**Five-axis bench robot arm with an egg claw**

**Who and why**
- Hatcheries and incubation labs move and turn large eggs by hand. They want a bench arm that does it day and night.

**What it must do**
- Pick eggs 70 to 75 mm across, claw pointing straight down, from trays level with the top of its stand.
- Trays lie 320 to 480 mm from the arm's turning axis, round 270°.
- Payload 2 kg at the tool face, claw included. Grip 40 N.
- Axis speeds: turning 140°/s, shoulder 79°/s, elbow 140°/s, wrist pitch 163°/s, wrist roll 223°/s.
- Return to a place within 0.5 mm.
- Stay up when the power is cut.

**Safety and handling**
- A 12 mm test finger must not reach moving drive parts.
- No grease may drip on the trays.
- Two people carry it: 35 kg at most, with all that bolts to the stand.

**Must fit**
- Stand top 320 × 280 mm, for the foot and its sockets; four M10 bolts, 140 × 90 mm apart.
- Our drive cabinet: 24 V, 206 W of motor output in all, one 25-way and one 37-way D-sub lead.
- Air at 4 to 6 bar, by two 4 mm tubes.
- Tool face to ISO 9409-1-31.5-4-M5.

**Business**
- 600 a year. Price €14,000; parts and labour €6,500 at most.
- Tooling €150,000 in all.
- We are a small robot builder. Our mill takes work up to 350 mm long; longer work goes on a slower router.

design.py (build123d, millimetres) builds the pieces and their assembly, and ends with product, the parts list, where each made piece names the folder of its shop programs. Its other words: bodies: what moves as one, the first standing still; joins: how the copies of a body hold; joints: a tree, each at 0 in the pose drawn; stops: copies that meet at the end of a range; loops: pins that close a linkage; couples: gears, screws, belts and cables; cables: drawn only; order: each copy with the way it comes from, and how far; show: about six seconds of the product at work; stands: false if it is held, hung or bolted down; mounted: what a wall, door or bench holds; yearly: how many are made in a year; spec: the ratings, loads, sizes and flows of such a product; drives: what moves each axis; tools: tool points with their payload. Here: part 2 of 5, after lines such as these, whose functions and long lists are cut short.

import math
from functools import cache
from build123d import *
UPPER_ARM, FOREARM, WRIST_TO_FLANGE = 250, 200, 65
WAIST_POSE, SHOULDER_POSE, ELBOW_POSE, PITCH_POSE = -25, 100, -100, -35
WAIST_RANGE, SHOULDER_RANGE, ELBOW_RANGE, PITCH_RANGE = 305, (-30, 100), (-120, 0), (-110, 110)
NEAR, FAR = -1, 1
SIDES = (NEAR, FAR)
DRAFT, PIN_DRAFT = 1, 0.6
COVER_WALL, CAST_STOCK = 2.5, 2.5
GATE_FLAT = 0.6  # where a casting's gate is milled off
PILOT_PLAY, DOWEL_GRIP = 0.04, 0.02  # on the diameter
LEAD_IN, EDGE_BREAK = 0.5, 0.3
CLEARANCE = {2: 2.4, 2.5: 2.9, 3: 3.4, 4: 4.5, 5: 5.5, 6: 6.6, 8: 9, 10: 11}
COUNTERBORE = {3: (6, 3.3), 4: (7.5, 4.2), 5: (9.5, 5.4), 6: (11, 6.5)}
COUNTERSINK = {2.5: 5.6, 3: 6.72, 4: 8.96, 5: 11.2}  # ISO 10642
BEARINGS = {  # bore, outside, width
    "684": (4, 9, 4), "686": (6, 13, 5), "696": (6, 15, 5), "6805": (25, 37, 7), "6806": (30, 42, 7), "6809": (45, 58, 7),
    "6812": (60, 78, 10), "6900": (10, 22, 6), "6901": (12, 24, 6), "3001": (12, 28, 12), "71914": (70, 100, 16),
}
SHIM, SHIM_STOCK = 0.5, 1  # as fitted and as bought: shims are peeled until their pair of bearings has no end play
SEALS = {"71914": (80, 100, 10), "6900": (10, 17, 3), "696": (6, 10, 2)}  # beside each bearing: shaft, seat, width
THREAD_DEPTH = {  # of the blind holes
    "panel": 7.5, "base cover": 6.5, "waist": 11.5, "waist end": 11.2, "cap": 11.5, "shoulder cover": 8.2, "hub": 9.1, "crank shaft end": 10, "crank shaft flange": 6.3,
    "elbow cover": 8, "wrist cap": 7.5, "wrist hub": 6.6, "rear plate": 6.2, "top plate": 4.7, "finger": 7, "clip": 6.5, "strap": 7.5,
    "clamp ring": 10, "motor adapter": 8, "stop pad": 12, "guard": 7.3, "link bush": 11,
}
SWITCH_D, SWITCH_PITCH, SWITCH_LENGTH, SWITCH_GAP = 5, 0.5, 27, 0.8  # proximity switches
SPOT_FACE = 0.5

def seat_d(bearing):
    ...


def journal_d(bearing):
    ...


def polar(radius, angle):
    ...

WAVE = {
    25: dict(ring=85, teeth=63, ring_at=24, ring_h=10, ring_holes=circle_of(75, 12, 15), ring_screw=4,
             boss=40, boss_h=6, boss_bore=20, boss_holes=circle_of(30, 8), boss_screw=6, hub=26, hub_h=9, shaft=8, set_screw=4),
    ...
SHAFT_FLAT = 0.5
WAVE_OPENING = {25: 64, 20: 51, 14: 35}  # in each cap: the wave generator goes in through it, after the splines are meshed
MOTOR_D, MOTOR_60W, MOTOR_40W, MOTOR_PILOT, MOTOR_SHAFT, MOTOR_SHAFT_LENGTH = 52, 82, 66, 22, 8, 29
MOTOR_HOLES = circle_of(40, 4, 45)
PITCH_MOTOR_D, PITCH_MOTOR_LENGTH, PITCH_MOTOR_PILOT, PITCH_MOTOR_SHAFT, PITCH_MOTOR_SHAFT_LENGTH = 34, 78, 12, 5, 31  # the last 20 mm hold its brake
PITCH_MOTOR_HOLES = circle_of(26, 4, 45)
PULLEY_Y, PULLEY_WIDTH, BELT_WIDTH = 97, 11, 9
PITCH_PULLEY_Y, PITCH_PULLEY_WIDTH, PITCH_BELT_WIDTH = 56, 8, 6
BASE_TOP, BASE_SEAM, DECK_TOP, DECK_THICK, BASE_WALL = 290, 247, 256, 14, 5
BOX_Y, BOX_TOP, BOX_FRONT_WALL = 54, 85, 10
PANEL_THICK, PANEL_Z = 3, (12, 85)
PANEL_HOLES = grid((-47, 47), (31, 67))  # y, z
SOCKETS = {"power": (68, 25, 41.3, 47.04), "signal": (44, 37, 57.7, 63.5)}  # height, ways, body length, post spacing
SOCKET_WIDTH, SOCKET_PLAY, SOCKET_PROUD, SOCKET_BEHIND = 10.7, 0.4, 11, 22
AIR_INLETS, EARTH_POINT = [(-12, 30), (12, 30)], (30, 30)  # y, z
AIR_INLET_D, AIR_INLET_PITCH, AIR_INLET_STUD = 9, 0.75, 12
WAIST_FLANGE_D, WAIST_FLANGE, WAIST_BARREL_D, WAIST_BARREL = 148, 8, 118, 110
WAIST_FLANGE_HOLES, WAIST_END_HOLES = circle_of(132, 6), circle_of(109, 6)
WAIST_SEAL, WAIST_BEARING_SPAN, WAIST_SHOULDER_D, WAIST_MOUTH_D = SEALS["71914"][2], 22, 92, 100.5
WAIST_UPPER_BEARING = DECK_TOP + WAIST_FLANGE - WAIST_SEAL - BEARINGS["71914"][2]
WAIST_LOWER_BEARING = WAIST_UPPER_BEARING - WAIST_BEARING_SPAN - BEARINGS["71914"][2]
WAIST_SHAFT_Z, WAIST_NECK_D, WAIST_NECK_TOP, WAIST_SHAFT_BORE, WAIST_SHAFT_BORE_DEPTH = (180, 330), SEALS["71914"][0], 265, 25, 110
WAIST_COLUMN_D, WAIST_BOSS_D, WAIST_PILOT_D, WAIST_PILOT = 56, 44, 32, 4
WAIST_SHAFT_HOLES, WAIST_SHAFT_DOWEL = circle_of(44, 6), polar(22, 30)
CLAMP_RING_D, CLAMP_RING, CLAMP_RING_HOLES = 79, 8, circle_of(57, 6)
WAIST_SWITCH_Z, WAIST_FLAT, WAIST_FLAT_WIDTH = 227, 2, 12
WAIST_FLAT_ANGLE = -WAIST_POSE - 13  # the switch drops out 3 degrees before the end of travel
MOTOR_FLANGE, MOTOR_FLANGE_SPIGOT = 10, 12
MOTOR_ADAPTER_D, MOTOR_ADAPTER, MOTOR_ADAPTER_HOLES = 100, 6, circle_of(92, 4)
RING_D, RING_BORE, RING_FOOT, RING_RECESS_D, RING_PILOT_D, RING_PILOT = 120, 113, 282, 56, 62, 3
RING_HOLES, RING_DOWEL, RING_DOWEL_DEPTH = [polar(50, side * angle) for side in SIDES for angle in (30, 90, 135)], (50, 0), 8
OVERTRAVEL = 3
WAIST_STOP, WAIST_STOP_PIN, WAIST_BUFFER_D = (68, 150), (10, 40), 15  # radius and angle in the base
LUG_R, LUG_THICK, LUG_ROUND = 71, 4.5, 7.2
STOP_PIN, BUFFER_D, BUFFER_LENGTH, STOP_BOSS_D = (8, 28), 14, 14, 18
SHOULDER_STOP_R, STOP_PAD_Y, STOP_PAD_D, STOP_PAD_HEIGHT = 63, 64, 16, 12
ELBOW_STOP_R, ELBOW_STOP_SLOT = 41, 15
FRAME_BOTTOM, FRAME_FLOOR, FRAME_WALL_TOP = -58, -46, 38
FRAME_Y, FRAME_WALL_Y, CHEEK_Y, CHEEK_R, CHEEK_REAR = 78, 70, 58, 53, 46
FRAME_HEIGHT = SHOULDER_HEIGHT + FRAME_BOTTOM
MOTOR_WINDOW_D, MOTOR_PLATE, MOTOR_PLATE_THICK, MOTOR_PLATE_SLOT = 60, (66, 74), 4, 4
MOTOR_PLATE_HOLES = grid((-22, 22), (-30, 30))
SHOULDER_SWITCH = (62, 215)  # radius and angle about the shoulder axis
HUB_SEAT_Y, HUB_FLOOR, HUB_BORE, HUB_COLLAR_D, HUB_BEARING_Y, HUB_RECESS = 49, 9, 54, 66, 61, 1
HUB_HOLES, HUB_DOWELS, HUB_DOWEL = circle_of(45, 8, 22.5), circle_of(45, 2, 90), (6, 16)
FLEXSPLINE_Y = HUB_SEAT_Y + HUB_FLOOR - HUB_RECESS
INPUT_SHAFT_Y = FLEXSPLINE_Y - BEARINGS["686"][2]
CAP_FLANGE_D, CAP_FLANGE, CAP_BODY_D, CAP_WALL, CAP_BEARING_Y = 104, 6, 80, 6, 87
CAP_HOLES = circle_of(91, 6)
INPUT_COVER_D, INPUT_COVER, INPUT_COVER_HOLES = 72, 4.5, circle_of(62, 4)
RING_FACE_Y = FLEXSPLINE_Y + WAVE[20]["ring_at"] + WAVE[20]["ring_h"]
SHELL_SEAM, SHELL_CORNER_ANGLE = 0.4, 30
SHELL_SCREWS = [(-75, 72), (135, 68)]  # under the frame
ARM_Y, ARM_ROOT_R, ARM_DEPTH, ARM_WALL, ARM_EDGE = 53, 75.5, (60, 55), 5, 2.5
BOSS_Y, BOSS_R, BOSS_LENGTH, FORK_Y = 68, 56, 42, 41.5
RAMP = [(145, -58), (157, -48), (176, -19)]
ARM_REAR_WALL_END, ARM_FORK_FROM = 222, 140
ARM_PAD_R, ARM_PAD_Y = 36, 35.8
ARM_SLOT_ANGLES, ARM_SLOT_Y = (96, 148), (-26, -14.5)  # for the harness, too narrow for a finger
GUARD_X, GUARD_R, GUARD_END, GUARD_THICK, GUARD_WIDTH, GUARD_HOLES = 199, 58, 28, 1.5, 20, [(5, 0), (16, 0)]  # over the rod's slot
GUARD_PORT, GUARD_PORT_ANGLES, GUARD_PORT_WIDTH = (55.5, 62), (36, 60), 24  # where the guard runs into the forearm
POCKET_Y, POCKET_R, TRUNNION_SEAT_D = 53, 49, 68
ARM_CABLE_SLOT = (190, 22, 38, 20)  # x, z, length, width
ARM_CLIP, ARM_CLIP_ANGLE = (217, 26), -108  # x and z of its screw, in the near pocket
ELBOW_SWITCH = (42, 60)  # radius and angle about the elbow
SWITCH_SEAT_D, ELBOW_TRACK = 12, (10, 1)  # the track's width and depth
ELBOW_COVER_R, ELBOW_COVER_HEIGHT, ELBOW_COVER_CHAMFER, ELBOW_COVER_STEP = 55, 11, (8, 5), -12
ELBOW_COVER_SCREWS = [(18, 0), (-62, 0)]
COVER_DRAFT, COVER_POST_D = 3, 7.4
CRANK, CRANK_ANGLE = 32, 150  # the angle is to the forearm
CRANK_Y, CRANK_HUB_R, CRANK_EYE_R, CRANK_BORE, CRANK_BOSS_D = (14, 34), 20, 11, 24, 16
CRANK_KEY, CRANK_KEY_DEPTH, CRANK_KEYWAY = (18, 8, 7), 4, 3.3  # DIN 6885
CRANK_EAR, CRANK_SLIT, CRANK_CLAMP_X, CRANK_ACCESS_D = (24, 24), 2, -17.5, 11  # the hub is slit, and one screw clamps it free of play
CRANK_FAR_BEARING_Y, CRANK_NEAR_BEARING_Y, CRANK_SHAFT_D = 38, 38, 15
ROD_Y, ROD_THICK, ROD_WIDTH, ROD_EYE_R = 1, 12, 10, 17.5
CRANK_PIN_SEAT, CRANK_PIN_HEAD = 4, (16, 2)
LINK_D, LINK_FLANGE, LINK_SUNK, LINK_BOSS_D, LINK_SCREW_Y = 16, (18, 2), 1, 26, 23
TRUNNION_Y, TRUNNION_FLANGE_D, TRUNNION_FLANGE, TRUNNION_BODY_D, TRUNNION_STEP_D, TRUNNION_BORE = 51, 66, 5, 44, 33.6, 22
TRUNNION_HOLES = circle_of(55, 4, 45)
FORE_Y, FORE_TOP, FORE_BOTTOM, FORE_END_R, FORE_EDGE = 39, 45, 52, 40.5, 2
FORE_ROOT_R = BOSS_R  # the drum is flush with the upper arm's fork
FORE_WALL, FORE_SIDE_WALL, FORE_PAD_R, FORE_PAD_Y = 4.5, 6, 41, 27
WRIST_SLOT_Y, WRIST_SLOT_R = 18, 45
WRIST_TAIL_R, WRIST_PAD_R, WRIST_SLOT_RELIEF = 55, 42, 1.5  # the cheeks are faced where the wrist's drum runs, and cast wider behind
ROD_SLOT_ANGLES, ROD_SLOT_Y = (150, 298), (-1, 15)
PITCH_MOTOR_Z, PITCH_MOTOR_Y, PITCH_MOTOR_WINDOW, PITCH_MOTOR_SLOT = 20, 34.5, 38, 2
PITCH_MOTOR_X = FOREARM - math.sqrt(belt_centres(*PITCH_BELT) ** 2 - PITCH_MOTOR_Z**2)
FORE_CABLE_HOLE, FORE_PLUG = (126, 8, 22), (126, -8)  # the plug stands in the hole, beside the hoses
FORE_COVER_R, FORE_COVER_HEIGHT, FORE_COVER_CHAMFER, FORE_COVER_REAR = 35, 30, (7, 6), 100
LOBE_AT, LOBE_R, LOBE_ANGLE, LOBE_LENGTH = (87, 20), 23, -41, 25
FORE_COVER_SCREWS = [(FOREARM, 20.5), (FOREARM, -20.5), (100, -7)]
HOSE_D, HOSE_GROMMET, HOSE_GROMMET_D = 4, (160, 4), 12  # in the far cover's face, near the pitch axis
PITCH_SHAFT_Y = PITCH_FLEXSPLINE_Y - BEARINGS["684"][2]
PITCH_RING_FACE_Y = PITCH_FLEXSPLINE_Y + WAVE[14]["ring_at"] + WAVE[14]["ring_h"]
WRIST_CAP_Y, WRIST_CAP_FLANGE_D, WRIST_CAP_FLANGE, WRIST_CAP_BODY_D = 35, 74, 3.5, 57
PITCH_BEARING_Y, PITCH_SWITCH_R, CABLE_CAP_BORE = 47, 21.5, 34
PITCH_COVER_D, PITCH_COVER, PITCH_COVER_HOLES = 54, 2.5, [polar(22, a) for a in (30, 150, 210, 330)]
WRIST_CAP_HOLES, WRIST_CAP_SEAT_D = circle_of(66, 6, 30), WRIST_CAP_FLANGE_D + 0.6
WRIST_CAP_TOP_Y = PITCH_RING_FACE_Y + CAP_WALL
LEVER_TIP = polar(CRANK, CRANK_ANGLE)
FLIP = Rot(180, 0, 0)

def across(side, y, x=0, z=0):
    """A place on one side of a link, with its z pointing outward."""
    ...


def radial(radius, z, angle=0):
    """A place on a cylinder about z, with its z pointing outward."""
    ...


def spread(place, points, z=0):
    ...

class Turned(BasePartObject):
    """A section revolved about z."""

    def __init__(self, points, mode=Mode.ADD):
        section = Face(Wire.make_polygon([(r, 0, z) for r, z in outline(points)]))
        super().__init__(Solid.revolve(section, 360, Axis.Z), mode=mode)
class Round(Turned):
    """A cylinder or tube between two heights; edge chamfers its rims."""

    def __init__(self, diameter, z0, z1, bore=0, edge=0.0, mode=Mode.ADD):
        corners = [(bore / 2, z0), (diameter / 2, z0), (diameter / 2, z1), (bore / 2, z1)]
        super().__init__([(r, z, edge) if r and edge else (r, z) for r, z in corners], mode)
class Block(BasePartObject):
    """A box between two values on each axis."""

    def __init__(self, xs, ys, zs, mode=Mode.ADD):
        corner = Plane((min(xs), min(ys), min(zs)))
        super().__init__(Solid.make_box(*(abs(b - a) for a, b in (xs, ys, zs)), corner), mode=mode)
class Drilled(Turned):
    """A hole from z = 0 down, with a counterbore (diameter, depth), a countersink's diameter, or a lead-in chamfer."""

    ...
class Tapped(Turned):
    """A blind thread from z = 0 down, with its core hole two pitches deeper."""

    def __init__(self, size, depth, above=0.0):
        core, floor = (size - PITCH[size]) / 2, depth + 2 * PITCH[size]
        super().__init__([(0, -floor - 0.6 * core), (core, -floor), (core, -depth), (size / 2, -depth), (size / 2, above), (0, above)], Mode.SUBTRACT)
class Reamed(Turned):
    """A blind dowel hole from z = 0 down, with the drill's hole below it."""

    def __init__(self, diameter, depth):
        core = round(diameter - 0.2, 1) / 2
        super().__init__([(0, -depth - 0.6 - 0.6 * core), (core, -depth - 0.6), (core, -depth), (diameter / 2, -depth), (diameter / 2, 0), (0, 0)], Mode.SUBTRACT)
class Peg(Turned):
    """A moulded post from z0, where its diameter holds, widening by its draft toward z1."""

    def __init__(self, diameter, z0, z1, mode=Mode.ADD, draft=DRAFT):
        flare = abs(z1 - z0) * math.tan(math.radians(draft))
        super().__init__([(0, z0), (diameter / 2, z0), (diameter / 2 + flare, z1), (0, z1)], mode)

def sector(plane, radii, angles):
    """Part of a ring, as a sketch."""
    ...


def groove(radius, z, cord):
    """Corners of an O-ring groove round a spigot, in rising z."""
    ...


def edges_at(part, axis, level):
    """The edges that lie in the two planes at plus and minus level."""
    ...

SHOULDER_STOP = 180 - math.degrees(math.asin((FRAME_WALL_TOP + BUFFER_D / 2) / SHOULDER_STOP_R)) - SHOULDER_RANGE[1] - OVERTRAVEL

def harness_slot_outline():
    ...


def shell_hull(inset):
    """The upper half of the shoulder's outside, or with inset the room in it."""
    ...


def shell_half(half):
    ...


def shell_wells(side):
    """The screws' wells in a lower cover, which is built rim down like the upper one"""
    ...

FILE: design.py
def lower_shoulder_cover(side):
    with BuildPart() as bosses:
        with Locations(*[(x, side * y, -FRAME_BOTTOM) for x, y in SHELL_SCREWS]):
            Peg(13.5, 0, 30)
        add(shell_hull(COVER_WALL / 2), mode=Mode.INTERSECT)
    with BuildPart() as part:
        add(shell_half(-1))
        split(bisect_by=Plane(across(side, SHELL_SEAM / 2) * Rot(-side * DRAFT / 2, 0, 0)).offset(0.7))  # two halves
        add(bosses.part)
        add(shell_wells(side), mode=Mode.SUBTRACT)
    return part.part


def make_near_shoulder_cover():
    return lower_shoulder_cover(FAR)


def make_far_shoulder_cover():
    return lower_shoulder_cover(NEAR)


# ---------------------------------------------------------------- upper arm


def arm_outline(inset, length):
    slope = (ARM_DEPTH[1] - ARM_DEPTH[0]) / (UPPER_ARM - BOSS_LENGTH)
    root, end = ARM_DEPTH[0] - inset, ARM_DEPTH[0] - inset + slope * length
    with BuildSketch(Plane.XZ) as sketch:
        Circle(ARM_ROOT_R - inset)
        Polygon((0, -root), (length, -end), (length, end), (0, root), align=None)
        fillet([v for v in sketch.vertices() if 30 < v.X < 60], 8 + inset)
    return sketch.sketch


def boss_outline(plane, radius):
    with BuildSketch(plane) as sketch:
        with Locations((-BOSS_LENGTH / 2, 0)):
            SlotCenterToCenter(BOSS_LENGTH, 2 * radius)
    return sketch.sketch


@cache
def arm_skin():
    """The upper arm's outside as cast."""
    with BuildPart() as part:
        extrude(arm_outline(0, UPPER_ARM - BOSS_LENGTH), amount=ARM_Y, both=True, taper=DRAFT)
        fillet([e for e in edges_at(part, 1, ARM_Y) if (e @ 0.5).X < UPPER_ARM - BOSS_LENGTH - 5], ARM_EDGE)
        extrude(boss_outline(Plane.XZ.shift_origin((UPPER_ARM, 0, 0)), BOSS_R), amount=BOSS_Y, both=True, taper=DRAFT)
        for side in SIDES:
            with BuildPart(mode=Mode.SUBTRACT) as pocket:
                extrude(boss_outline(Plane(across(side, POCKET_Y, UPPER_ARM)), POCKET_R), amount=BOSS_Y - POCKET_Y + 4, taper=-2)
                fillet(edges_at(pocket, 1, POCKET_Y), 3)
            with Locations(across(side, POCKET_Y, UPPER_ARM + ELBOW_COVER_SCREWS[1][0])):
                Peg(11, TRUNNION_Y + TRUNNION_FLANGE + 2 - POCKET_Y, -1)
        with BuildSketch(Plane.XZ):  # the guard's pad
            with Locations((GUARD_X - 1, GUARD_R)):
                Rectangle(ARM_REAR_WALL_END - GUARD_X + 1, ARM_WALL + 1, align=(Align.MIN, Align.MAX))
        extrude(amount=GUARD_WIDTH, both=True, taper=DRAFT)
    return part.part


@cache
def arm_room():
    """The upper arm's core: the hollow, the fork with its ramp, and the cable slot."""
    with BuildPart() as part:
        extrude(arm_outline(ARM_WALL, ARM_FORK_FROM), amount=ARM_Y - ARM_WALL, both=True)
        fillet(edges_at(part, 1, ARM_Y - ARM_WALL), 3)
        for side in SIDES:
            with Locations(across(side, ARM_PAD_Y)):
                Turned([(0, 0), (ARM_PAD_R - 6, 0), (ARM_PAD_R + 6, ARM_Y - ARM_PAD_Y), (0, ARM_Y - ARM_PAD_Y)], Mode.SUBTRACT)
        fillet([e for e in edges_at(part, 1, ARM_Y - ARM_WALL) if e.is_closed], 4)
        with Locations(across(FAR, ARM_Y + BUFFER_LENGTH - STOP_PIN[1], *polar(SHOULDER_STOP_R, SHOULDER_STOP))):
            Peg(STOP_BOSS_D, 0, BUFFER_LENGTH, Mode.SUBTRACT, 5)
        inner, top, out = ARM_DEPTH[1] - ARM_WALL + 0.5, UPPER_ARM + BOSS_R + 25, BOSS_R + 25
        (x0, z0), (x1, z1), (x2, z2) = RAMP
        with BuildSketch(Plane.XZ) as fork:
            Polygon(
                (ARM_FORK_FROM - 10, -inner), (x0 - 4, -inner), (x1 - 4, z1 + 4), (x2 - 7, z2), (x2, z2), (x1, z1), (x0, z0), (x0, -out),
                (top, -out), (top, out), (ARM_REAR_WALL_END, out), (ARM_REAR_WALL_END, inner - 2.5), (ARM_FORK_FROM - 10, inner), align=None)
            with Locations((UPPER_ARM, 0)):
                Circle(FORE_ROOT_R + 2)
        extrude(amount=FORK_Y, both=True)
        extrude(sector(Plane.XZ.offset(-ARM_SLOT_Y[1]), (ARM_ROOT_R - 10, ARM_ROOT_R + 25), ARM_SLOT_ANGLES), amount=ARM_SLOT_Y[1] - ARM_SLOT_Y[0])
    return part.part


ELBOW_STOP = -sum(ELBOW_RANGE) / 2  # the pin's angle on the forearm: it swings evenly about the upper arm's middle line
GUARD = Pos(GUARD_X, 0, GUARD_R) * Rot(-DRAFT, 0, 0) * Pos(0, ROD_Y + ROD_THICK / 2)
ARM_CLIP_SEAT = across(NEAR, POCKET_Y - SPOT_FACE, *ARM_CLIP)
CRANK_ACCESS = Rot(0, -ELBOW_POSE - CRANK_ANGLE, 0) * Pos(CRANK_CLAMP_X, sum(CRANK_Y) / 2, ARM_ROOT_R)


def elbow_stop_slot():
    half = ELBOW_STOP + OVERTRAVEL - math.degrees((ELBOW_STOP_SLOT - BUFFER_D) / 2 / ELBOW_STOP_R)
    with BuildSketch() as sketch:
        with BuildLine():
            arc = CenterArc((0, 0), ELBOW_STOP_R, -half, 2 * half)
        SlotArc(arc, ELBOW_STOP_SLOT)
    return sketch.sketch


def arm_cable_slot():
    with BuildSketch(Plane(across(NEAR, POCKET_Y + 3, *ARM_CABLE_SLOT[:2]))) as sketch:
        SlotOverall(*ARM_CABLE_SLOT[2:])
    return sketch.sketch


def make_upper_arm():
    with BuildPart() as part:
        add(arm_skin())
        add(arm_room(), mode=Mode.SUBTRACT)
        Block((-ARM_ROOT_R - 1, GATE_FLAT - ARM_ROOT_R), (-1, ARM_Y), (-20, 20), Mode.SUBTRACT)
        for side, bearing, y in ((NEAR, "6901", CRANK_NEAR_BEARING_Y), (FAR, "6805", CRANK_FAR_BEARING_Y)):
            with Locations(across(side, ARM_Y)):
                Drilled(BEARINGS["6812"][0], ARM_Y - HUB_SEAT_Y, lead=LEAD_IN)
            with Locations(across(side, HUB_SEAT_Y)):
                Drilled(BEARINGS[bearing][1] - 3, HUB_SEAT_Y - ARM_PAD_Y, counterbore=(seat_d(bearing), HUB_SEAT_Y - y), lead=LEAD_IN)
            with Locations(*spread(across(side, HUB_SEAT_Y), HUB_HOLES)):
                Tapped(4, THREAD_DEPTH["hub"])
            with Locations(across(side, TRUNNION_Y, UPPER_ARM)):
                Round(TRUNNION_SEAT_D, 0, 5, mode=Mode.SUBTRACT)
                Drilled(TRUNNION_BODY_D, TRUNNION_Y - FORK_Y, lead=LEAD_IN)
                with Locations(*TRUNNION_HOLES):
                    Drilled(4, TRUNNION_Y - FORK_Y)
                with Locations((*ELBOW_COVER_SCREWS[1], TRUNNION_FLANGE)):
                    Round(14, 0, 5, mode=Mode.SUBTRACT)
                    Tapped(3, THREAD_DEPTH["elbow cover"])
        extrude(arm_cable_slot(), amount=FORK_Y - POCKET_Y - 3, mode=Mode.SUBTRACT)
        with Locations(across(NEAR, POCKET_Y, UPPER_ARM) * Pos(polar(*ELBOW_SWITCH))):
            Drilled(SWITCH_D, POCKET_Y - FORK_Y, counterbore=(SWITCH_SEAT_D, SPOT_FACE), above=4)
        with Locations(ARM_CLIP_SEAT):
            Round(SWITCH_SEAT_D, 0, 4, mode=Mode.SUBTRACT)
            Tapped(3, THREAD_DEPTH["clip"])
        with Locations(across(NEAR, ARM_Y) * Pos(SHOULDER_DOG)):
            Drilled(4, ARM_WALL + 1)
        with Locations(*spread(across(NEAR, HUB_SEAT_Y), HUB_DOWELS)):
            Drilled(HUB_DOWEL[0], HUB_SEAT_Y - ARM_PAD_Y)
        with Locations(across(FAR, ARM_Y, *polar(SHOULDER_STOP_R, SHOULDER_STOP))):
            Drilled(STOP_PIN[0] - DOWEL_GRIP, STOP_PIN[1] - BUFFER_LENGTH)
        extrude(across(FAR, FORK_Y, UPPER_ARM) * elbow_stop_slot(), amount=POCKET_Y + 3 - FORK_Y, mode=Mode.SUBTRACT)
        with Locations(CRANK_ACCESS):
            Drilled(CRANK_ACCESS_D, 2 * ARM_WALL + 2)
        with Locations(*spread(GUARD, GUARD_HOLES)):
            Tapped(3, THREAD_DEPTH["guard"], above=0.1)
    return part.part


def make_elbow_guard():
    """A strip that lies over the rod's slot behind the elbow; z = 0 is its outer face"""
    centre = (UPPER_ARM - GUARD_X, GUARD_THICK + GUARD_R)
    with BuildPart() as part:
        with BuildSketch(Plane.XZ):
            with BuildLine():
                sides = []
                for z in (0, GUARD_THICK):
                    bend = CenterArc(centre, centre[1] - z, -90, 90 - GUARD_END)
                    sides.append((Line((0, z), bend @ 0), bend))
                Line(sides[0][0] @ 0, sides[1][0] @ 0)
                Line(sides[0][1] @ 1, sides[1][1] @ 1)
            make_face()
        extrude(amount=GUARD_WIDTH / 2, both=True)
        with Locations(*spread(Pos(), GUARD_HOLES, GUARD_THICK)):
            Drilled(CLEARANCE[3], GUARD_THICK)
    return part.part


SHOULDER_DOG = polar(SHOULDER_SWITCH[0], SHOULDER_SWITCH[1] - SHOULDER_POSE)
ELBOW_DOG = polar(ELBOW_SWITCH[0], ELBOW_SWITCH[1] - ELBOW_RANGE[0])


def elbow_hull(inset):
    top, (wide, deep) = ELBOW_COVER_HEIGHT - inset, ELBOW_COVER_CHAMFER
    with BuildPart() as bevel:
        with Locations(Pos(ELBOW_COVER_STEP - inset, 0, top) * Rot(0, -COVER_DRAFT, 0)):
            Block((0, 2 * BOSS_R), (-2 * BOSS_R, 2 * BOSS_R), (-top - 5, 5))
        angle = math.degrees(math.atan2(wide, deep))
        radius = ELBOW_COVER_R + 2 * wide - inset / math.cos(math.radians(angle))
        extrude(boss_outline(Plane.XY.offset(ELBOW_COVER_HEIGHT - 3 * deep), radius), amount=3 * deep + 1, taper=angle, mode=Mode.SUBTRACT)
    with BuildPart() as part:
        extrude(boss_outline(Plane.XY.offset(-1 - inset), ELBOW_COVER_R - inset), amount=ELBOW_COVER_HEIGHT + 1, taper=COVER_DRAFT)
        if not inset:
            fillet(part.edges().group_by(Axis.Z)[-1], 1.5)
        add(bevel.part, mode=Mode.SUBTRACT)
    return part.part


def make_elbow_cover():
    foot = TRUNNION_Y + TRUNNION_FLANGE - BOSS_Y
    with BuildPart() as part:
        add(elbow_hull(0))
        add(elbow_hull(COVER_WALL), mode=Mode.SUBTRACT)
        split(bisect_by=Plane.XY)
        with Locations(*ELBOW_COVER_SCREWS):
            Peg(COVER_POST_D, foot, ELBOW_COVER_HEIGHT - 1)
            Peg(CLEARANCE[3], ELBOW_COVER_HEIGHT, foot, Mode.SUBTRACT, PIN_DRAFT)
    return part.part


# ---------------------------------------------------------------- forearm


def fore_outline(inset):
    over, under = (math.degrees(math.asin((depth - FORE_END_R) / FOREARM)) for depth in (FORE_TOP, FORE_BOTTOM))
    above, below = (math.degrees(math.acos((depth - inset) / (FORE_ROOT_R - inset))) for depth in (FORE_TOP, FORE_BOTTOM))
    meet = (90 - over - above, 270 + under + below)
    with BuildSketch(Plane.XZ) as sketch:
        with BuildLine():
            root = CenterArc((0, 0), FORE_ROOT_R - inset, meet[0], meet[1] - meet[0])
            end = CenterArc((FOREARM, 0), FORE_END_R - inset, under - 90, 180 - under - over)
            Line(root @ 1, end @ 0)
            Line(end @ 1, root @ 0)
        make_face()
        fillet([sketch.vertices().sort_by_distance(polar(FORE_ROOT_R, angle))[0] for angle in meet], 10 + inset)
    return sketch.sketch


@cache
def fore_skin():
    with BuildPart() as part:
        extrude(fore_outline(0), amount=FORE_Y, both=True, taper=DRAFT)
        fillet(edges_at(part, 1, FORE_Y), FORE_EDGE)
    return part.part


@cache
def fore_room():
    """The forearm's core, with the slot for the rod and the port for the guard"""
    with BuildPart() as part:
        with BuildSketch(Plane.XZ):
            add(Plane.XZ.to_local_coords(fore_outline(FORE_WALL)))
            with Locations((FOREARM, 0)):
                Rectangle(2 * (WRIST_SLOT_R + FORE_SIDE_WALL), 3 * WRIST_SLOT_R, mode=Mode.SUBTRACT)
                Circle(WRIST_TAIL_R + FORE_WALL, mode=Mode.SUBTRACT)
        extrude(amount=FORE_Y - FORE_SIDE_WALL, both=True)
        fillet(edges_at(part, 1, FORE_Y - FORE_SIDE_WALL), 2)
        for side in SIDES:
            with Locations(across(side, FORE_PAD_Y)):
                Turned([(0, 0), (FORE_PAD_R - 1, 0), (FORE_PAD_R + 3, FORE_Y - FORE_PAD_Y), (0, FORE_Y - FORE_PAD_Y)], Mode.SUBTRACT)
            with Locations(across(side, FORE_PAD_Y, *LEVER_TIP)):
                Peg(LINK_BOSS_D, 0, FORE_Y - FORE_PAD_Y, Mode.SUBTRACT, 5)
        with Locations(across(FAR, FORE_PAD_Y, *polar(ELBOW_STOP_R, ELBOW_STOP))):
            Peg(STOP_BOSS_D, 0, FORE_Y - FORE_PAD_Y, Mode.SUBTRACT, 5)
        extrude(sector(Plane.XZ.offset(-ROD_SLOT_Y[1]), (FORE_PAD_R, FORE_ROOT_R + 8), ROD_SLOT_ANGLES), amount=ROD_SLOT_Y[1] - ROD_SLOT_Y[0])
        extrude(sector(Plane.XZ.offset(-sum(ROD_SLOT_Y) / 2), GUARD_PORT, GUARD_PORT_ANGLES), amount=GUARD_PORT_WIDTH / 2, both=True)
    return part.part


@cache
def wrist_slot(stock=0):
    """The slot in which the wrist turns; stock lies on the cheeks' pads."""
    with BuildPart() as part:
        with BuildSketch(Plane.XZ.shift_origin((FOREARM, 0, 0))):
            RectangleRounded(2 * WRIST_SLOT_R, 3 * WRIST_SLOT_R, 3)
            Rectangle(1.5 * WRIST_SLOT_R, 3 * WRIST_SLOT_R, align=(Align.MIN, Align.CENTER))
            Circle(WRIST_TAIL_R)
        extrude(amount=WRIST_SLOT_Y + WRIST_SLOT_RELIEF, both=True)
        with Locations(*[across(side, WRIST_SLOT_Y, FOREARM) for side in SIDES]):
            Round(2 * WRIST_PAD_R, -stock, WRIST_SLOT_RELIEF, mode=Mode.SUBTRACT)
    return part.part


def elbow_switch_track():
    """The milled track that passes under the elbow's home switch; the dog stands on its floor"""
    first, last = ELBOW_SWITCH[1] - ELBOW_RANGE[1] - OVERTRAVEL, ELBOW_SWITCH[1] - ELBOW_RANGE[0] + OVERTRAVEL
    with BuildSketch() as sketch:
        with BuildLine():
            arc = CenterArc((0, 0), ELBOW_SWITCH[0], first, last - first)
        SlotArc(arc, ELBOW_TRACK[0])
    return sketch.sketch


def make_forearm():
    motor = across(NEAR, FORE_Y, PITCH_MOTOR_X, PITCH_MOTOR_Z)
    with BuildPart() as part:
        add(fore_skin())
        add([fore_room(), wrist_slot()], mode=Mode.SUBTRACT)
        Block((-FORE_ROOT_R - 1, GATE_FLAT - FORE_ROOT_R), (-1, FORE_Y), (-20, 20), Mode.SUBTRACT)
        for side in SIDES:
            with Locations(across(side, FORE_Y)):
                Drilled(BEARINGS["6806"][1] - 4, FORE_Y - FORE_PAD_Y, counterbore=(seat_d("6806"), BEARINGS["6806"][2]), lead=LEAD_IN)
            with Locations(across(side, WRIST_CAP_Y, FOREARM)):
                Round(WRIST_CAP_SEAT_D, 0, FORE_Y - WRIST_CAP_Y, mode=Mode.SUBTRACT)
                Drilled(seat_d("6809"), WRIST_CAP_Y - WRIST_SLOT_Y, lead=LEAD_IN)
            with Locations(*spread(across(side, WRIST_CAP_Y, FOREARM), WRIST_CAP_HOLES)):
                Tapped(3, THREAD_DEPTH["wrist cap"])
            with Locations(across(side, FORE_Y, *FORE_COVER_SCREWS[2])):
                Drilled(3, FORE_SIDE_WALL)
        with Locations(across(NEAR, FORE_Y, *LEVER_TIP)):
            Drilled(LINK_D, FORE_Y - FORE_PAD_Y, counterbore=(LINK_FLANGE[0] + 0.5, LINK_FLANGE[1] + LINK_SUNK))
        with Locations(across(FAR, FORE_Y, *LEVER_TIP)):
            Drilled(LINK_D, FORE_Y - FORE_PAD_Y, lead=LEAD_IN)
        with Locations(across(FAR, FORE_Y, *polar(ELBOW_STOP_R, ELBOW_STOP))):
            Drilled(STOP_PIN[0] - DOWEL_GRIP, FORE_Y - FORE_PAD_Y)
        extrude(across(NEAR, FORE_Y) * elbow_switch_track(), amount=-ELBOW_TRACK[1], mode=Mode.SUBTRACT)
        with Locations(across(NEAR, FORE_Y, *ELBOW_DOG)):
            Drilled(3, FORE_Y - FORE_PAD_Y)
        with Locations(across(FAR, FORE_Y, PITCH_MOTOR_X, PITCH_MOTOR_Z)):  # window and seat of the pitch motor
            Drilled(PITCH_MOTOR_WINDOW, FORE_Y + PITCH_MOTOR_Y)
        with BuildSketch(Plane(motor)):
            SlotCenterToCenter(PITCH_MOTOR_SLOT, PITCH_MOTOR_PILOT + 0.5)
            with Locations(*PITCH_MOTOR_HOLES):
                SlotCenterToCenter(PITCH_MOTOR_SLOT, CLEARANCE[3])
        extrude(amount=PITCH_MOTOR_Y - FORE_Y, mode=Mode.SUBTRACT)
        with Locations(across(FAR, FORE_Y, *FORE_CABLE_HOLE[:2])):
            Drilled(FORE_CABLE_HOLE[2], FORE_SIDE_WALL)
        with Locations(across(FAR, FORE_Y, *FORE_PLUG)):
            Drilled(3, FORE_SIDE_WALL)
    return part.part


@cache
def fore_cover_hull(inset):
    """The near forearm cover's outside, or with inset the room in it."""
    top, (wide, deep) = FORE_COVER_HEIGHT - inset, FORE_COVER_CHAMFER
    foot = Plane.XY.offset(-1 - inset)
    with BuildPart() as lobe:
        with BuildSketch(foot):
            with Locations(Pos(LOBE_AT) * Rot(0, 0, LOBE_ANGLE) * Pos(LOBE_LENGTH / 2, 0)):
                SlotCenterToCenter(LOBE_LENGTH, 2 * (LOBE_R - inset))
        extrude(amount=FORE_COVER_HEIGHT + 1, taper=COVER_DRAFT)
        if not inset:
            fillet(lobe.edges().group_by(Axis.Z)[-1], 1)
    with BuildPart() as part:
        with BuildSketch(foot):
            with Locations(((FORE_COVER_REAR + FOREARM) / 2, 0)):
                SlotCenterToCenter(FOREARM - FORE_COVER_REAR, 2 * (FORE_COVER_R - inset))
        extrude(amount=FORE_COVER_HEIGHT + 1, taper=COVER_DRAFT)
        shrink = 1 - inset / 12
        chamfer(part.edges().group_by(Axis.Z)[-1], wide * shrink, deep * shrink, reference=part.faces().sort_by(Axis.Z)[-1])
        add(lobe.part)
        flank = Pos(LOBE_AT) * Rot(0, 0, LOBE_ANGLE) * Pos(0, 0.6 + inset - LOBE_R) * Rot(90 - COVER_DRAFT, 0, 0)
        split(bisect_by=Plane(flank), keep=Keep.BOTTOM)
    return part.part


def forearm_cover(cap_y):
    """The near side's shape; two of its posts stand on the wrist's cap, at cap_y."""
    with BuildPart() as part:
        add(fore_cover_hull(0))
        add(fore_cover_hull(COVER_WALL), mode=Mode.SUBTRACT)
        split(bisect_by=Plane.XY)
        for point, foot in zip(FORE_COVER_SCREWS, (cap_y - FORE_Y, cap_y - FORE_Y, 0)):
            with Locations(point):
                Peg(COVER_POST_D, foot, FORE_COVER_HEIGHT - 1)
                Peg(CLEARANCE[3], FORE_COVER_HEIGHT, foot, Mode.SUBTRACT, PIN_DRAFT)
    return part.part


def make_near_forearm_cover():
    return forearm_cover(WRIST_CAP_TOP_Y + PITCH_COVER)


def grommet_hole():
    with BuildPart() as part:
        with Locations((HOSE_GROMMET[0], -HOSE_GROMMET[1])):
            Peg(HOSE_GROMMET_D, FORE_COVER_HEIGHT, FORE_COVER_HEIGHT - COVER_WALL)
    return part.part


def make_far_forearm_cover():
    with BuildPart() as part:
        add(forearm_cover(WRIST_CAP_TOP_Y).mirror(Plane.XZ))
        add(grommet_hole(), mode=Mode.SUBTRACT)
    return part.part


# ---------------------------------------------------------------- waist cartridge


def pilot(diameter):
    """The radius of a spigot that slides into a bore of that diameter."""
    return (diameter - PILOT_PLAY) / 2


def waist_housing_section():
    seat, mouth, shoulder, barrel = seat_d("71914") / 2, WAIST_MOUTH_D / 2, WAIST_SHOULDER_D / 2, pilot(WAIST_BARREL_D - 0.06)
    upper, lower = WAIST_UPPER_BEARING - DECK_TOP, WAIST_LOWER_BEARING - DECK_TOP
    return [
        (mouth, -WAIST_BARREL, 0.8), (barrel, -WAIST_BARREL, 0.8), (barrel, 0), (WAIST_FLANGE_D / 2, 0, 0.5), (WAIST_FLANGE_D / 2, WAIST_FLANGE, 0.5),
        (seat, WAIST_FLANGE, 0.8), (seat, upper), (shoulder, upper), (shoulder, upper - WAIST_BEARING_SPAN), (seat, upper - WAIST_BEARING_SPAN), (seat, lower - 1), (mouth, lower - 2),
    ]


WAIST_SWITCH_HOLE = radial(WAIST_BARREL_D / 2, WAIST_SWITCH_Z - DECK_TOP)

def make_waist_housing():
    with BuildPart() as part:
        Turned(waist_housing_section())
        with Locations(*spread(Pos(), WAIST_FLANGE_HOLES, WAIST_FLANGE)):
            Drilled(CLEARANCE[6], WAIST_FLANGE)
        with Locations((*polar(*WAIST_STOP), WAIST_FLANGE)):
            Drilled(WAIST_STOP_PIN[0], WAIST_FLANGE)
        with Locations(*spread(Pos(0, 0, -WAIST_BARREL) * FLIP, WAIST_END_HOLES)):
            Tapped(4, THREAD_DEPTH["waist end"])
        with Locations(WAIST_SWITCH_HOLE):
            Drilled(SWITCH_D, (WAIST_BARREL_D - WAIST_SHOULDER_D) / 2 + 1)
    return part.part


WAIST_HEIGHT, WAIST_STEP = WAIST_SHAFT_Z[1] - WAIST_SHAFT_Z[0], WAIST_LOWER_BEARING + SHIM - WAIST_SHAFT_Z[0]


def waist_shaft_section():
    journal, spigot, boss, column, lip = journal_d("71914") / 2, pilot(WAVE[25]["boss_bore"]), pilot(WAIST_BOSS_D), WAIST_COLUMN_D / 2, pilot(WAIST_PILOT_D)
    neck, top = (WAIST_UPPER_BEARING + BEARINGS["71914"][2] - WAIST_SHAFT_Z[0], WAIST_NECK_TOP - WAIST_SHAFT_Z[0]), WAIST_HEIGHT + WAIST_PILOT
    return [
        (0, -3), (spigot, -3, 0.5), (spigot, 0), (boss, 0, 0.8), (boss, WAIST_STEP), (journal, WAIST_STEP, 0.8), (journal, neck[0]),
        (WAIST_NECK_D / 2, neck[0], 0.8), (WAIST_NECK_D / 2, neck[1], 0.8), (column, neck[1]), (column, WAIST_HEIGHT, 0.5), (lip, WAIST_HEIGHT), (lip, top, 0.8),
        (WAIST_SHAFT_BORE / 2, top), (WAIST_SHAFT_BORE / 2, top - WAIST_SHAFT_BORE_DEPTH), (0, top - WAIST_SHAFT_BORE_DEPTH),
    ]


WAIST_FLAT_PLACE = radial(BEARINGS["71914"][0] / 2, WAIST_SWITCH_Z - WAIST_SHAFT_Z[0], WAIST_FLAT_ANGLE)


def make_waist_shaft():
    with BuildPart() as part:
        Turned(waist_shaft_section())
        with Locations(*spread(FLIP, WAVE[25]["boss_holes"])):
            Tapped(6, THREAD_DEPTH["waist"])
        with Locations(*spread(Pos(0, 0, WAIST_STEP) * FLIP, CLAMP_RING_HOLES)):
            Tapped(5, THREAD_DEPTH["clamp ring"])
        with Locations(*spread(Pos(), WAIST_SHAFT_HOLES, WAIST_HEIGHT)):
            Tapped(6, THREAD_DEPTH["waist"])
        with Locations((*WAIST_SHAFT_DOWEL, WAIST_HEIGHT)):
            Reamed(5 - DOWEL_GRIP, RING_DOWEL_DEPTH)
        with Locations(WAIST_FLAT_PLACE):  # the waist switch sees this flat
            Box(WAIST_FLAT_WIDTH, WAIST_NECK_D, 2 * WAIST_FLAT, mode=Mode.SUBTRACT)
    return part.part


def clamp_ring_section():
    return [(WAIST_BOSS_D / 2, 0, 0.5), (CLAMP_RING_D / 2, 0, 0.3), (CLAMP_RING_D / 2, CLAMP_RING, 0.5), (WAIST_BOSS_D / 2, CLAMP_RING, 0.5)]


def make_clamp_ring():
    """Draws the waist's inner rings together, as far as its shim lets it."""
    with BuildPart() as part:
        Turned(clamp_ring_section())
        with Locations(*spread(Pos(), CLAMP_RING_HOLES, CLAMP_RING)):
            Drilled(CLEARANCE[5], CLAMP_RING)
    return part.part


def motor_flange_section():
    spigot, ring, opening = pilot(WAIST_MOUTH_D), WAVE[25]["ring"] / 2, WAVE_OPENING[25] / 2
    return [
        (opening, -MOTOR_FLANGE, 0.8), (WAIST_BARREL_D / 2 - 1, -MOTOR_FLANGE, 0.8), (WAIST_BARREL_D / 2 - 1, 0, 0.3), (spigot, 0), *groove(spigot, MOTOR_FLANGE_SPIGOT / 2, 2),
        (spigot, MOTOR_FLANGE_SPIGOT, 0.8), (ring, MOTOR_FLANGE_SPIGOT, 0.5), (ring, 0), (opening, 0),
    ]


def make_motor_flange():
    with BuildPart() as part:
        Turned(motor_flange_section())
        with Locations(Pos(0, 0, -MOTOR_FLANGE) * FLIP):
            with Locations(*WAIST_END_HOLES):
                Drilled(CLEARANCE[4], MOTOR_FLANGE)
            with Locations(*WAVE[25]["ring_holes"]):
                Drilled(CLEARANCE[4], MOTOR_FLANGE, counterbore=COUNTERBORE[4])
            with Locations(*MOTOR_ADAPTER_HOLES):
                Tapped(4, THREAD_DEPTH["motor adapter"])
    return part.part


MOTOR_SPIGOT = MOTOR_FLANGE - 1


def motor_adapter_section():
    """z = 0 is the motor's seat, and the face that bears on the motor flange."""
    spigot, recess = pilot(WAVE_OPENING[25]), MOTOR_D / 2 + 0.5
    return [
        (recess, -MOTOR_ADAPTER, 0.5), (MOTOR_ADAPTER_D / 2, -MOTOR_ADAPTER, 0.5), (MOTOR_ADAPTER_D / 2, 0, 0.3), (spigot, 0), *groove(spigot, MOTOR_SPIGOT / 2, 1.5),
        (spigot, MOTOR_SPIGOT, 0.8), (MOTOR_PILOT / 2, MOTOR_SPIGOT), (MOTOR_PILOT / 2, 0, 0.5), (recess, 0),
    ]


def make_motor_adapter():
    with BuildPart() as part:
        Turned(motor_adapter_section())
        with Locations(*MOTOR_ADAPTER_HOLES):
            Drilled(CLEARANCE[4], MOTOR_ADAPTER)
        with Locations(*spread(Pos(), MOTOR_HOLES, MOTOR_SPIGOT)):
            Drilled(CLEARANCE[4], MOTOR_SPIGOT, counterbore=COUNTERBORE[4])
    return part.part


RING_HEIGHT, RING_SKIRT = FRAME_HEIGHT - WAIST_SHAFT_Z[1], WAIST_SHAFT_Z[1] - RING_FOOT


def waist_ring_section(rim=()):
    """A drum round the harness's coil, open below; rim is the flange from which the lug is milled."""
    lip, top = pilot(RING_PILOT_D - 0.06), RING_HEIGHT + RING_PILOT
    return [
        (WAIST_PILOT_D / 2, 0, 0.5), (RING_BORE / 2, 0), (RING_BORE / 2, -RING_SKIRT, 1), *(rim or [(RING_D / 2, -RING_SKIRT)]), (RING_D / 2, RING_HEIGHT, 0.5),
        (lip, RING_HEIGHT), (lip, top, 0.8), (RING_RECESS_D / 2, top, 0.5), (RING_RECESS_D / 2, RING_HEIGHT), (WAIST_PILOT_D / 2, RING_HEIGHT),
    ]


def lug_outline():
    """The drum's foot with its lug, which meets the waist's buffer from either side."""
    clear = OVERTRAVEL + math.degrees(math.asin(WAIST_BUFFER_D / 2 / WAIST_STOP[0]))
    stop = WAIST_STOP[1] - WAIST_POSE
    with BuildSketch() as sketch:
        Circle(RING_D / 2)
        add(sector(Plane.XY, (RING_BORE / 2, LUG_R), (stop + clear + WAIST_RANGE - 360, stop - clear)))
        fillet([v for v in sketch.vertices() if v.X < 0 and math.hypot(v.X, v.Y) < LUG_R - 1], LUG_ROUND)
    return sketch.sketch


def make_waist_ring():
    with BuildPart() as part:
        Turned(waist_ring_section())
        with BuildSketch(Plane.XY.offset(-RING_SKIRT)):
            add(lug_outline())
            Circle(RING_D / 2 - 0.5, mode=Mode.SUBTRACT)
        extrude(amount=LUG_THICK)
        extrude(harness_slot_outline(), amount=RING_HEIGHT, mode=Mode.SUBTRACT)
        with Locations((0, 0, RING_HEIGHT)):
            with Locations(*WAIST_SHAFT_HOLES):
                Drilled(CLEARANCE[6], RING_HEIGHT)
            with Locations(WAIST_SHAFT_DOWEL):
                Drilled(5, RING_HEIGHT)
            with Locations(*RING_HOLES):
                Drilled(6, RING_HEIGHT)
            with Locations(RING_DOWEL):
                Reamed(5 - DOWEL_GRIP, RING_DOWEL_DEPTH)
    return part.part


def panel_outline():
    with BuildSketch() as sketch:
        with Locations((0, sum(PANEL_Z) / 2)):
            RectangleRounded(2 * BOX_Y, PANEL_Z[1] - PANEL_Z[0], 2)
        with Locations(*PANEL_HOLES):
            Circle(CLEARANCE[4] / 2, mode=Mode.SUBTRACT)
        for height, _, length, _ in SOCKETS.values():  # D-sub cut-outs
            with Locations((0, height)):
                RectangleRounded(length + SOCKET_PLAY, SOCKET_WIDTH + SOCKET_PLAY, 3.4, mode=Mode.SUBTRACT)
    return sketch.sketch


JACK_POSTS = [(side * spacing / 2, height) for height, *_, spacing in SOCKETS.values() for side in SIDES]


def make_socket_panel():
    with BuildPart() as part:
        extrude(panel_outline(), amount=PANEL_THICK)
        for size, points in ((3, JACK_POSTS), (AIR_INLET_D, AIR_INLETS), (4, [EARTH_POINT])):
            with Locations(*spread(Pos(), points, PANEL_THICK)):
                Drilled(size, PANEL_THICK)
    return part.part


# ---------------------------------------------------------------- shoulder and elbow drives


def hub_section(centre):
    """A shoulder hub; centre is the section of its floor's middle, from the outer face inward."""
    spigot, journal, collar, inside = pilot(BEARINGS["6812"][0]), journal_d("6812") / 2, HUB_COLLAR_D / 2, HUB_BORE / 2
    collar_z = (ARM_Y + 1 - HUB_SEAT_Y, HUB_BEARING_Y - HUB_SEAT_Y)
    end = collar_z[1] + BEARINGS["6812"][2]
    return [
        (spigot, 0, 0.8), (spigot, collar_z[0]), (collar, collar_z[0], 0.3), (collar, collar_z[1], 0.3), (journal, collar_z[1]),
        (journal, end, 0.8), (inside, end, 0.5), (inside, HUB_FLOOR), *centre,
    ]


def drive_hub_section():
    face, boss, seat, (_, outside, width) = HUB_FLOOR - HUB_RECESS, WAVE[20]["boss"] / 2, seat_d("686") / 2, BEARINGS["686"]
    return hub_section([(boss, HUB_FLOOR, 0.3), (boss, face), (seat, face, 0.3), (seat, face - width), (outside / 2 - 1.5, face - width), (outside / 2 - 1.5, 0)])


def idle_hub_section():
    return hub_section([(WAVE[20]["boss"] / 2 + 1, HUB_FLOOR, 0.5), (WAVE[20]["boss"] / 2 + 1, 0, 0.5)])


HUB_SCREW_DEPTH = 5


def shoulder_hub(section):
    with BuildPart() as part:
        Turned(section)
        with Locations(*spread(Pos(), HUB_HOLES, HUB_FLOOR)):
            Drilled(CLEARANCE[4], HUB_FLOOR, counterbore=(COUNTERBORE[4][0], HUB_SCREW_DEPTH))
    return part.part


def make_drive_hub():
    with BuildPart() as part:
        add(shoulder_hub(drive_hub_section()))
        with Locations(*spread(Pos(), WAVE[20]["boss_holes"], HUB_FLOOR - HUB_RECESS)):
            Drilled(5, HUB_FLOOR - HUB_RECESS)
        with Locations(*spread(Pos(), HUB_DOWELS, HUB_FLOOR)):
            Drilled(HUB_DOWEL[0] - DOWEL_GRIP, HUB_FLOOR)
    return part.part


def make_idle_hub():
    return shoulder_hub(idle_hub_section())


CAP_SPIGOT = FRAME_Y - HUB_BEARING_Y - BEARINGS["6812"][2] - SHIM


CAP_TOP = RING_FACE_Y + CAP_WALL - FRAME_Y


def reducer_cap_section():
    spigot, ring, opening, face = pilot(BEARINGS["6812"][1]), WAVE[20]["ring"] / 2, WAVE_OPENING[20] / 2, RING_FACE_Y - FRAME_Y
    return [
        (ring, -CAP_SPIGOT, 0.5), (spigot, -CAP_SPIGOT, 0.8), *groove(spigot, -3, 2), (spigot, 0), (CAP_FLANGE_D / 2, 0, 0.3), (CAP_FLANGE_D / 2, CAP_FLANGE, 0.5),
        (CAP_BODY_D / 2, CAP_FLANGE), (CAP_BODY_D / 2, CAP_TOP, 0.8), (opening, CAP_TOP, 0.5), (opening, face), (ring, face),
    ]


def make_reducer_cap():
    with BuildPart() as part:
        Turned(reducer_cap_section())
        with Locations(*spread(Pos(), CAP_HOLES, CAP_FLANGE)):
            Drilled(CLEARANCE[5], CAP_FLANGE)
        with Locations(*spread(Pos(), WAVE[20]["ring_holes"], CAP_TOP)):
            Drilled(CLEARANCE[3], CAP_WALL, counterbore=COUNTERBORE[3])
        with Locations(*spread(Pos(), INPUT_COVER_HOLES, CAP_TOP)):
            Drilled(3, CAP_WALL)
    return part.part


COVER_SPIGOT = CAP_WALL - 1
INPUT_COVERS = {  # bearing and its face above the cap, diameter, thickness, screws
    20: ("6900", CAP_BEARING_Y - FRAME_Y - CAP_TOP, INPUT_COVER_D, INPUT_COVER, INPUT_COVER_HOLES),
    14: ("696", PITCH_BEARING_Y - WRIST_CAP_TOP_Y, PITCH_COVER_D, PITCH_COVER, PITCH_COVER_HOLES),
}


def input_cover_section(size):
    """Closes a cap's opening, and carries the input shaft's outer bearing and its seal; z = 0 lies on the cap."""
    bearing, face, diameter, thick, _ = INPUT_COVERS[size]
    spigot, seat, seal, shoulder = pilot(WAVE_OPENING[size]), seat_d(bearing) / 2, SEALS[bearing][1] / 2, face + BEARINGS[bearing][2]
    return [
        (seat, -COVER_SPIGOT, 0.3), (spigot, -COVER_SPIGOT, 0.5), *groove(spigot, -COVER_SPIGOT / 2, 1.5), (spigot, 0), (diameter / 2, 0), (diameter / 2, thick, 0.5),
        (seal, thick, 0.3), (seal, shoulder), (seat, shoulder),
    ]


def input_cover(size):
    *_, thick, holes = INPUT_COVERS[size]
    with BuildPart() as part:
        Turned(input_cover_section(size))
        with Locations(*spread(Pos(), holes, thick)):
            Drilled(CLEARANCE[3], thick, countersink=COUNTERSINK[3])
    return part.part


def make_input_cover():
    return input_cover(20)


INPUT_SHAFTS = {  # bearings, step and collar diameters, and the y of: inner end, ring face, outer bearing, pulley, outer end
    20: (("686", "6900"), 8, 13, (INPUT_SHAFT_Y, RING_FACE_Y, CAP_BEARING_Y, PULLEY_Y, PULLEY_Y + PULLEY_WIDTH)),
    14: (("684", "696"), 5.4, 8.4, (PITCH_SHAFT_Y, PITCH_RING_FACE_Y, PITCH_BEARING_Y, PITCH_PULLEY_Y, PITCH_PULLEY_Y + PITCH_PULLEY_WIDTH)),
}


def input_shaft_section(size):
    """The collar bears the wave generator's outward thrust on the outer bearing, and the step its inward thrust on the inner one, through a shim."""
    (inner, outer), step, collar, ys = INPUT_SHAFTS[size]
    _, face, bearing, pulley, end = (y - ys[0] for y in ys)
    tip, width, past = pilot(BEARINGS[inner][0] + 0.02), BEARINGS[inner][2] + SHIM, bearing + BEARINGS[outer][2]
    seat, journal, stub = pilot(WAVE[size]["shaft"] + 0.02), journal_d(outer) / 2, pilot(BEARINGS[outer][0] + 0.02)
    return [
        (0, 0), (tip, 0, 0.4), (tip, width), (step / 2, width), (step / 2, width + 2.5), (seat, width + 3), (seat, face), (collar / 2, face), (collar / 2, bearing),
        (journal, bearing), (journal, past), (stub, past + 1), (stub, end, 0.4), (0, end),
    ]


def input_shaft_flats(size):
    """Radius of each flat, and the z of its middle."""
    (_, outer), _, _, (start, face, _, pulley, end) = INPUT_SHAFTS[size]
    wave = WAVE[size]
    return [(wave["shaft"] / 2 - SHAFT_FLAT, face - start - wave["ring_h"] - wave["hub_h"] / 2), (BEARINGS[outer][0] / 2 - SHAFT_FLAT, (pulley + end) / 2 - start)]


FLAT_LENGTH = 6


def input_shaft(size):
    with BuildPart() as part:
        Turned(input_shaft_section(size))
        for radius, z in input_shaft_flats(size):
            Block((radius, radius + 1), (-5, 5), (z - FLAT_LENGTH / 2, z + FLAT_LENGTH / 2), Mode.SUBTRACT)
    return part.part


def make_input_shaft():
    return input_shaft(20)


def make_pitch_shaft():
    return input_shaft(14)


def make_motor_plate():
    with BuildPart() as part:
        with BuildSketch():
            RectangleRounded(*MOTOR_PLATE, 4)
            Circle(MOTOR_PILOT / 2 + 0.15, mode=Mode.SUBTRACT)
            with Locations(*MOTOR_HOLES):
                Circle(CLEARANCE[4] / 2, mode=Mode.SUBTRACT)
            with Locations(*MOTOR_PLATE_HOLES):  # slots to tension the belt
                SlotCenterToCenter(MOTOR_PLATE_SLOT, CLEARANCE[4], mode=Mode.SUBTRACT)
        extrude(amount=MOTOR_PLATE_THICK)
    return part.part


CRANK_SHAFT_END = -CRANK_NEAR_BEARING_Y - BEARINGS["6901"][2] + 0.2


def crank_shaft_section():
    near, far, seat, relief = journal_d("6901") / 2, journal_d("6805") / 2, pilot(CRANK_BORE + 0.02), BEARINGS["686"][1] / 2 - 1.5
    flange, boss, spigot, pocket = CRANK_FAR_BEARING_Y + BEARINGS["6805"][2], WAVE[20]["boss"] / 2, pilot(WAVE[20]["boss_bore"]), seat_d("686") / 2
    return [
        (0, CRANK_SHAFT_END), (near, CRANK_SHAFT_END, 0.5), (near, SHIM - CRANK_NEAR_BEARING_Y), (CRANK_SHAFT_D / 2, SHIM - CRANK_NEAR_BEARING_Y, 0.3), (CRANK_SHAFT_D / 2, CRANK_Y[0]),
        (seat, CRANK_Y[0], 0.5), (seat, CRANK_Y[1]), (far, CRANK_Y[1] + 1), (far, flange), (far + 1.5, flange), (far + 1.5, flange + 0.5), (boss, flange + 0.5),
        (boss, FLEXSPLINE_Y, 0.3), (spigot, FLEXSPLINE_Y), (spigot, FLEXSPLINE_Y + 2, 0.3), (pocket, FLEXSPLINE_Y + 2, 0.3), (pocket, INPUT_SHAFT_Y),
        (relief, INPUT_SHAFT_Y), (relief, INPUT_SHAFT_Y - 1.5), (0, INPUT_SHAFT_Y - 1.5),
    ]


KEY_SEAT = radial(CRANK_BORE / 2 - CRANK_KEY_DEPTH, sum(CRANK_Y) / 2, -90)


def make_crank_shaft():
    with BuildPart() as part:
        Turned(crank_shaft_section())
        with BuildSketch(Plane(KEY_SEAT)):
            SlotOverall(*CRANK_KEY[:2])
        extrude(amount=CRANK_KEY[2], mode=Mode.SUBTRACT)
        with Locations(*spread(Pos(), WAVE[20]["boss_holes"], FLEXSPLINE_Y)):
            Tapped(5, THREAD_DEPTH["crank shaft flange"])
        with Locations(Pos(0, 0, CRANK_SHAFT_END) * FLIP):
            Tapped(5, THREAD_DEPTH["crank shaft end"])
    return part.part


def crank_outline():
    angle = math.degrees(math.acos((CRANK_HUB_R - CRANK_EYE_R) / CRANK))
    with BuildSketch() as sketch:
        with BuildLine():
            hub = CenterArc((0, 0), CRANK_HUB_R, angle, 360 - 2 * angle)
            eye = CenterArc((CRANK, 0), CRANK_EYE_R, -angle, 2 * angle)
            Line(hub @ 1, eye @ 0)
            Line(eye @ 1, hub @ 0)
        make_face()
        with Locations((-CRANK_EAR[0], 0)):
            RectangleRounded(2 * CRANK_EAR[0], CRANK_EAR[1], 4, align=(Align.MIN, Align.CENTER))
        fillet([v for v in sketch.vertices() if abs(math.hypot(v.X, v.Y) - CRANK_HUB_R) < 0.01 and v.X < 0], 8.5)
    return sketch.sketch


KEYWAY_TOP, CRANK_THICK, CRANK_BOSS_Z = CRANK_BORE / 2 + CRANK_KEYWAY, CRANK_Y[1] - CRANK_Y[0], ROD_Y + ROD_THICK - CRANK_Y[0]
CRANK_CLAMP = Pos(CRANK_CLAMP_X, 1 - CRANK_EAR[1] / 2, CRANK_THICK / 2) * Rot(90, 0, 0)  # the seat of the clamp screw's head


def make_crank():
    with BuildPart() as part:
        extrude(crank_outline(), amount=CRANK_THICK)
        with Locations((CRANK, 0)):
            Round(CRANK_BOSS_D, CRANK_BOSS_Z, 0)
            with Locations(Pos(0, 0, CRANK_BOSS_Z) * FLIP):
                Drilled(6, CRANK_THICK - CRANK_BOSS_Z, counterbore=(BEARINGS["3001"][0], CRANK_PIN_SEAT), lead=EDGE_BREAK)
        with Locations((0, 0, CRANK_THICK)):
            Drilled(CRANK_BORE, CRANK_THICK, lead=LEAD_IN)
        Block((-CRANK_KEY[1] / 2, CRANK_KEY[1] / 2), (-KEYWAY_TOP, 0), (0, CRANK_THICK), Mode.SUBTRACT)
        with Locations(CRANK_CLAMP):
            Round(COUNTERBORE[6][0], 0, CRANK_HUB_R, mode=Mode.SUBTRACT)
            Drilled(CLEARANCE[6], CRANK_EAR[1] / 2 - 1)
            Drilled(6, CRANK_EAR[1] + 5)
        Block((-CRANK_EAR[0], 0), (-CRANK_SLIT / 2, CRANK_SLIT / 2), (0, CRANK_THICK), Mode.SUBTRACT)
    return part.part


def crank_pin_section():
    """A headed sleeve, piloted in the crank; its screw clamps the rod bearing's inner ring."""
    journal, bore, (head, height), length = journal_d("3001") / 2, CLEARANCE[6] / 2, CRANK_PIN_HEAD, ROD_THICK + CRANK_PIN_SEAT - 0.5
    return [(bore, -height), (head / 2, -height, 0.5), (head / 2, 0), (journal, 0), (journal, length, 0.3), (bore, length)]


def make_crank_pin():
    with BuildPart() as part:
        Turned(crank_pin_section())
    return part.part


LINK_BUSH_END = ROD_Y + FORE_Y - LINK_SUNK - LINK_FLANGE[1]


def link_bush_section():
    """Pressed into the forearm's near wall up to its flange, at z = 0; the rod's bearing stands on its end."""
    body, (flange, thick), seat, floor = (LINK_D + 0.03) / 2, LINK_FLANGE, BEARINGS["3001"][0] / 2, LINK_BUSH_END - CRANK_PIN_SEAT
    return [
        (0, -thick), (flange / 2, -thick, 0.3), (flange / 2, 0), (body, 0), (body, FORE_Y - FORE_PAD_Y), (body - 0.25, FORE_Y - FORE_PAD_Y + 1), (body - 0.25, LINK_BUSH_END, 0.3),
        (seat, LINK_BUSH_END, 0.3), (seat, floor), (0, floor),
    ]


def make_link_bush():
    with BuildPart() as part:
        Turned(link_bush_section())
        with Locations((0, 0, LINK_BUSH_END - CRANK_PIN_SEAT)):
            Tapped(6, THREAD_DEPTH["link bush"])
    return part.part


def link_pin_section():
    """Slides through the far wall and the bearing into the bush; its screw clamps the inner ring against the shoulder at z = 0."""
    body, journal, bore, recess = pilot(LINK_D + 0.025), journal_d("3001") / 2, CLEARANCE[6] / 2, COUNTERBORE[6][0] / 2
    tip, seat, end = 0.5 - ROD_THICK - CRANK_PIN_SEAT, LINK_SCREW_Y - ROD_Y - ROD_THICK, FORE_Y - LINK_SUNK - ROD_Y - ROD_THICK
    return [(bore, tip), (journal, tip, 0.5), (journal, 0), (body, 0, 0.3), (body, end, 0.3), (recess, end), (recess, seat), (bore, seat)]


def make_link_pin():
    with BuildPart() as part:
        Turned(link_pin_section())
    return part.part


def rod_outline():
    with BuildSketch() as sketch:
        Rectangle(UPPER_ARM, ROD_WIDTH, align=(Align.MIN, Align.CENTER))
        with Locations((0, 0), (UPPER_ARM, 0)):
            Circle(ROD_EYE_R)
        fillet([v for v in sketch.vertices() if abs(abs(v.Y) - ROD_WIDTH / 2) < 0.01], 6)
    return sketch.sketch


def make_rod():
    with BuildPart() as part:
        extrude(rod_outline(), amount=ROD_THICK)
        with Locations((0, 0, ROD_THICK), (UPPER_ARM, 0, ROD_THICK)):
            Drilled(seat_d("3001"), ROD_THICK, lead=LEAD_IN)
    return part.part


def trunnion_section():
    bore, body, journal = TRUNNION_BORE / 2, pilot(TRUNNION_BODY_D), journal_d("6806") / 2
    shoulder, end = FORE_Y + SHIM - TRUNNION_Y, FORE_Y - BEARINGS["6806"][2] - TRUNNION_Y
    return [
        (bore, end, 1), (journal, end, 0.8), (journal, shoulder), (TRUNNION_STEP_D / 2, shoulder), (TRUNNION_STEP_D / 2, FORK_Y - TRUNNION_Y), (body, FORK_Y - TRUNNION_Y, 0.8), (body, 0),
        (TRUNNION_FLANGE_D / 2, 0, 0.3), (TRUNNION_FLANGE_D / 2, TRUNNION_FLANGE, 0.5), (bore, TRUNNION_FLANGE, 2),
    ]
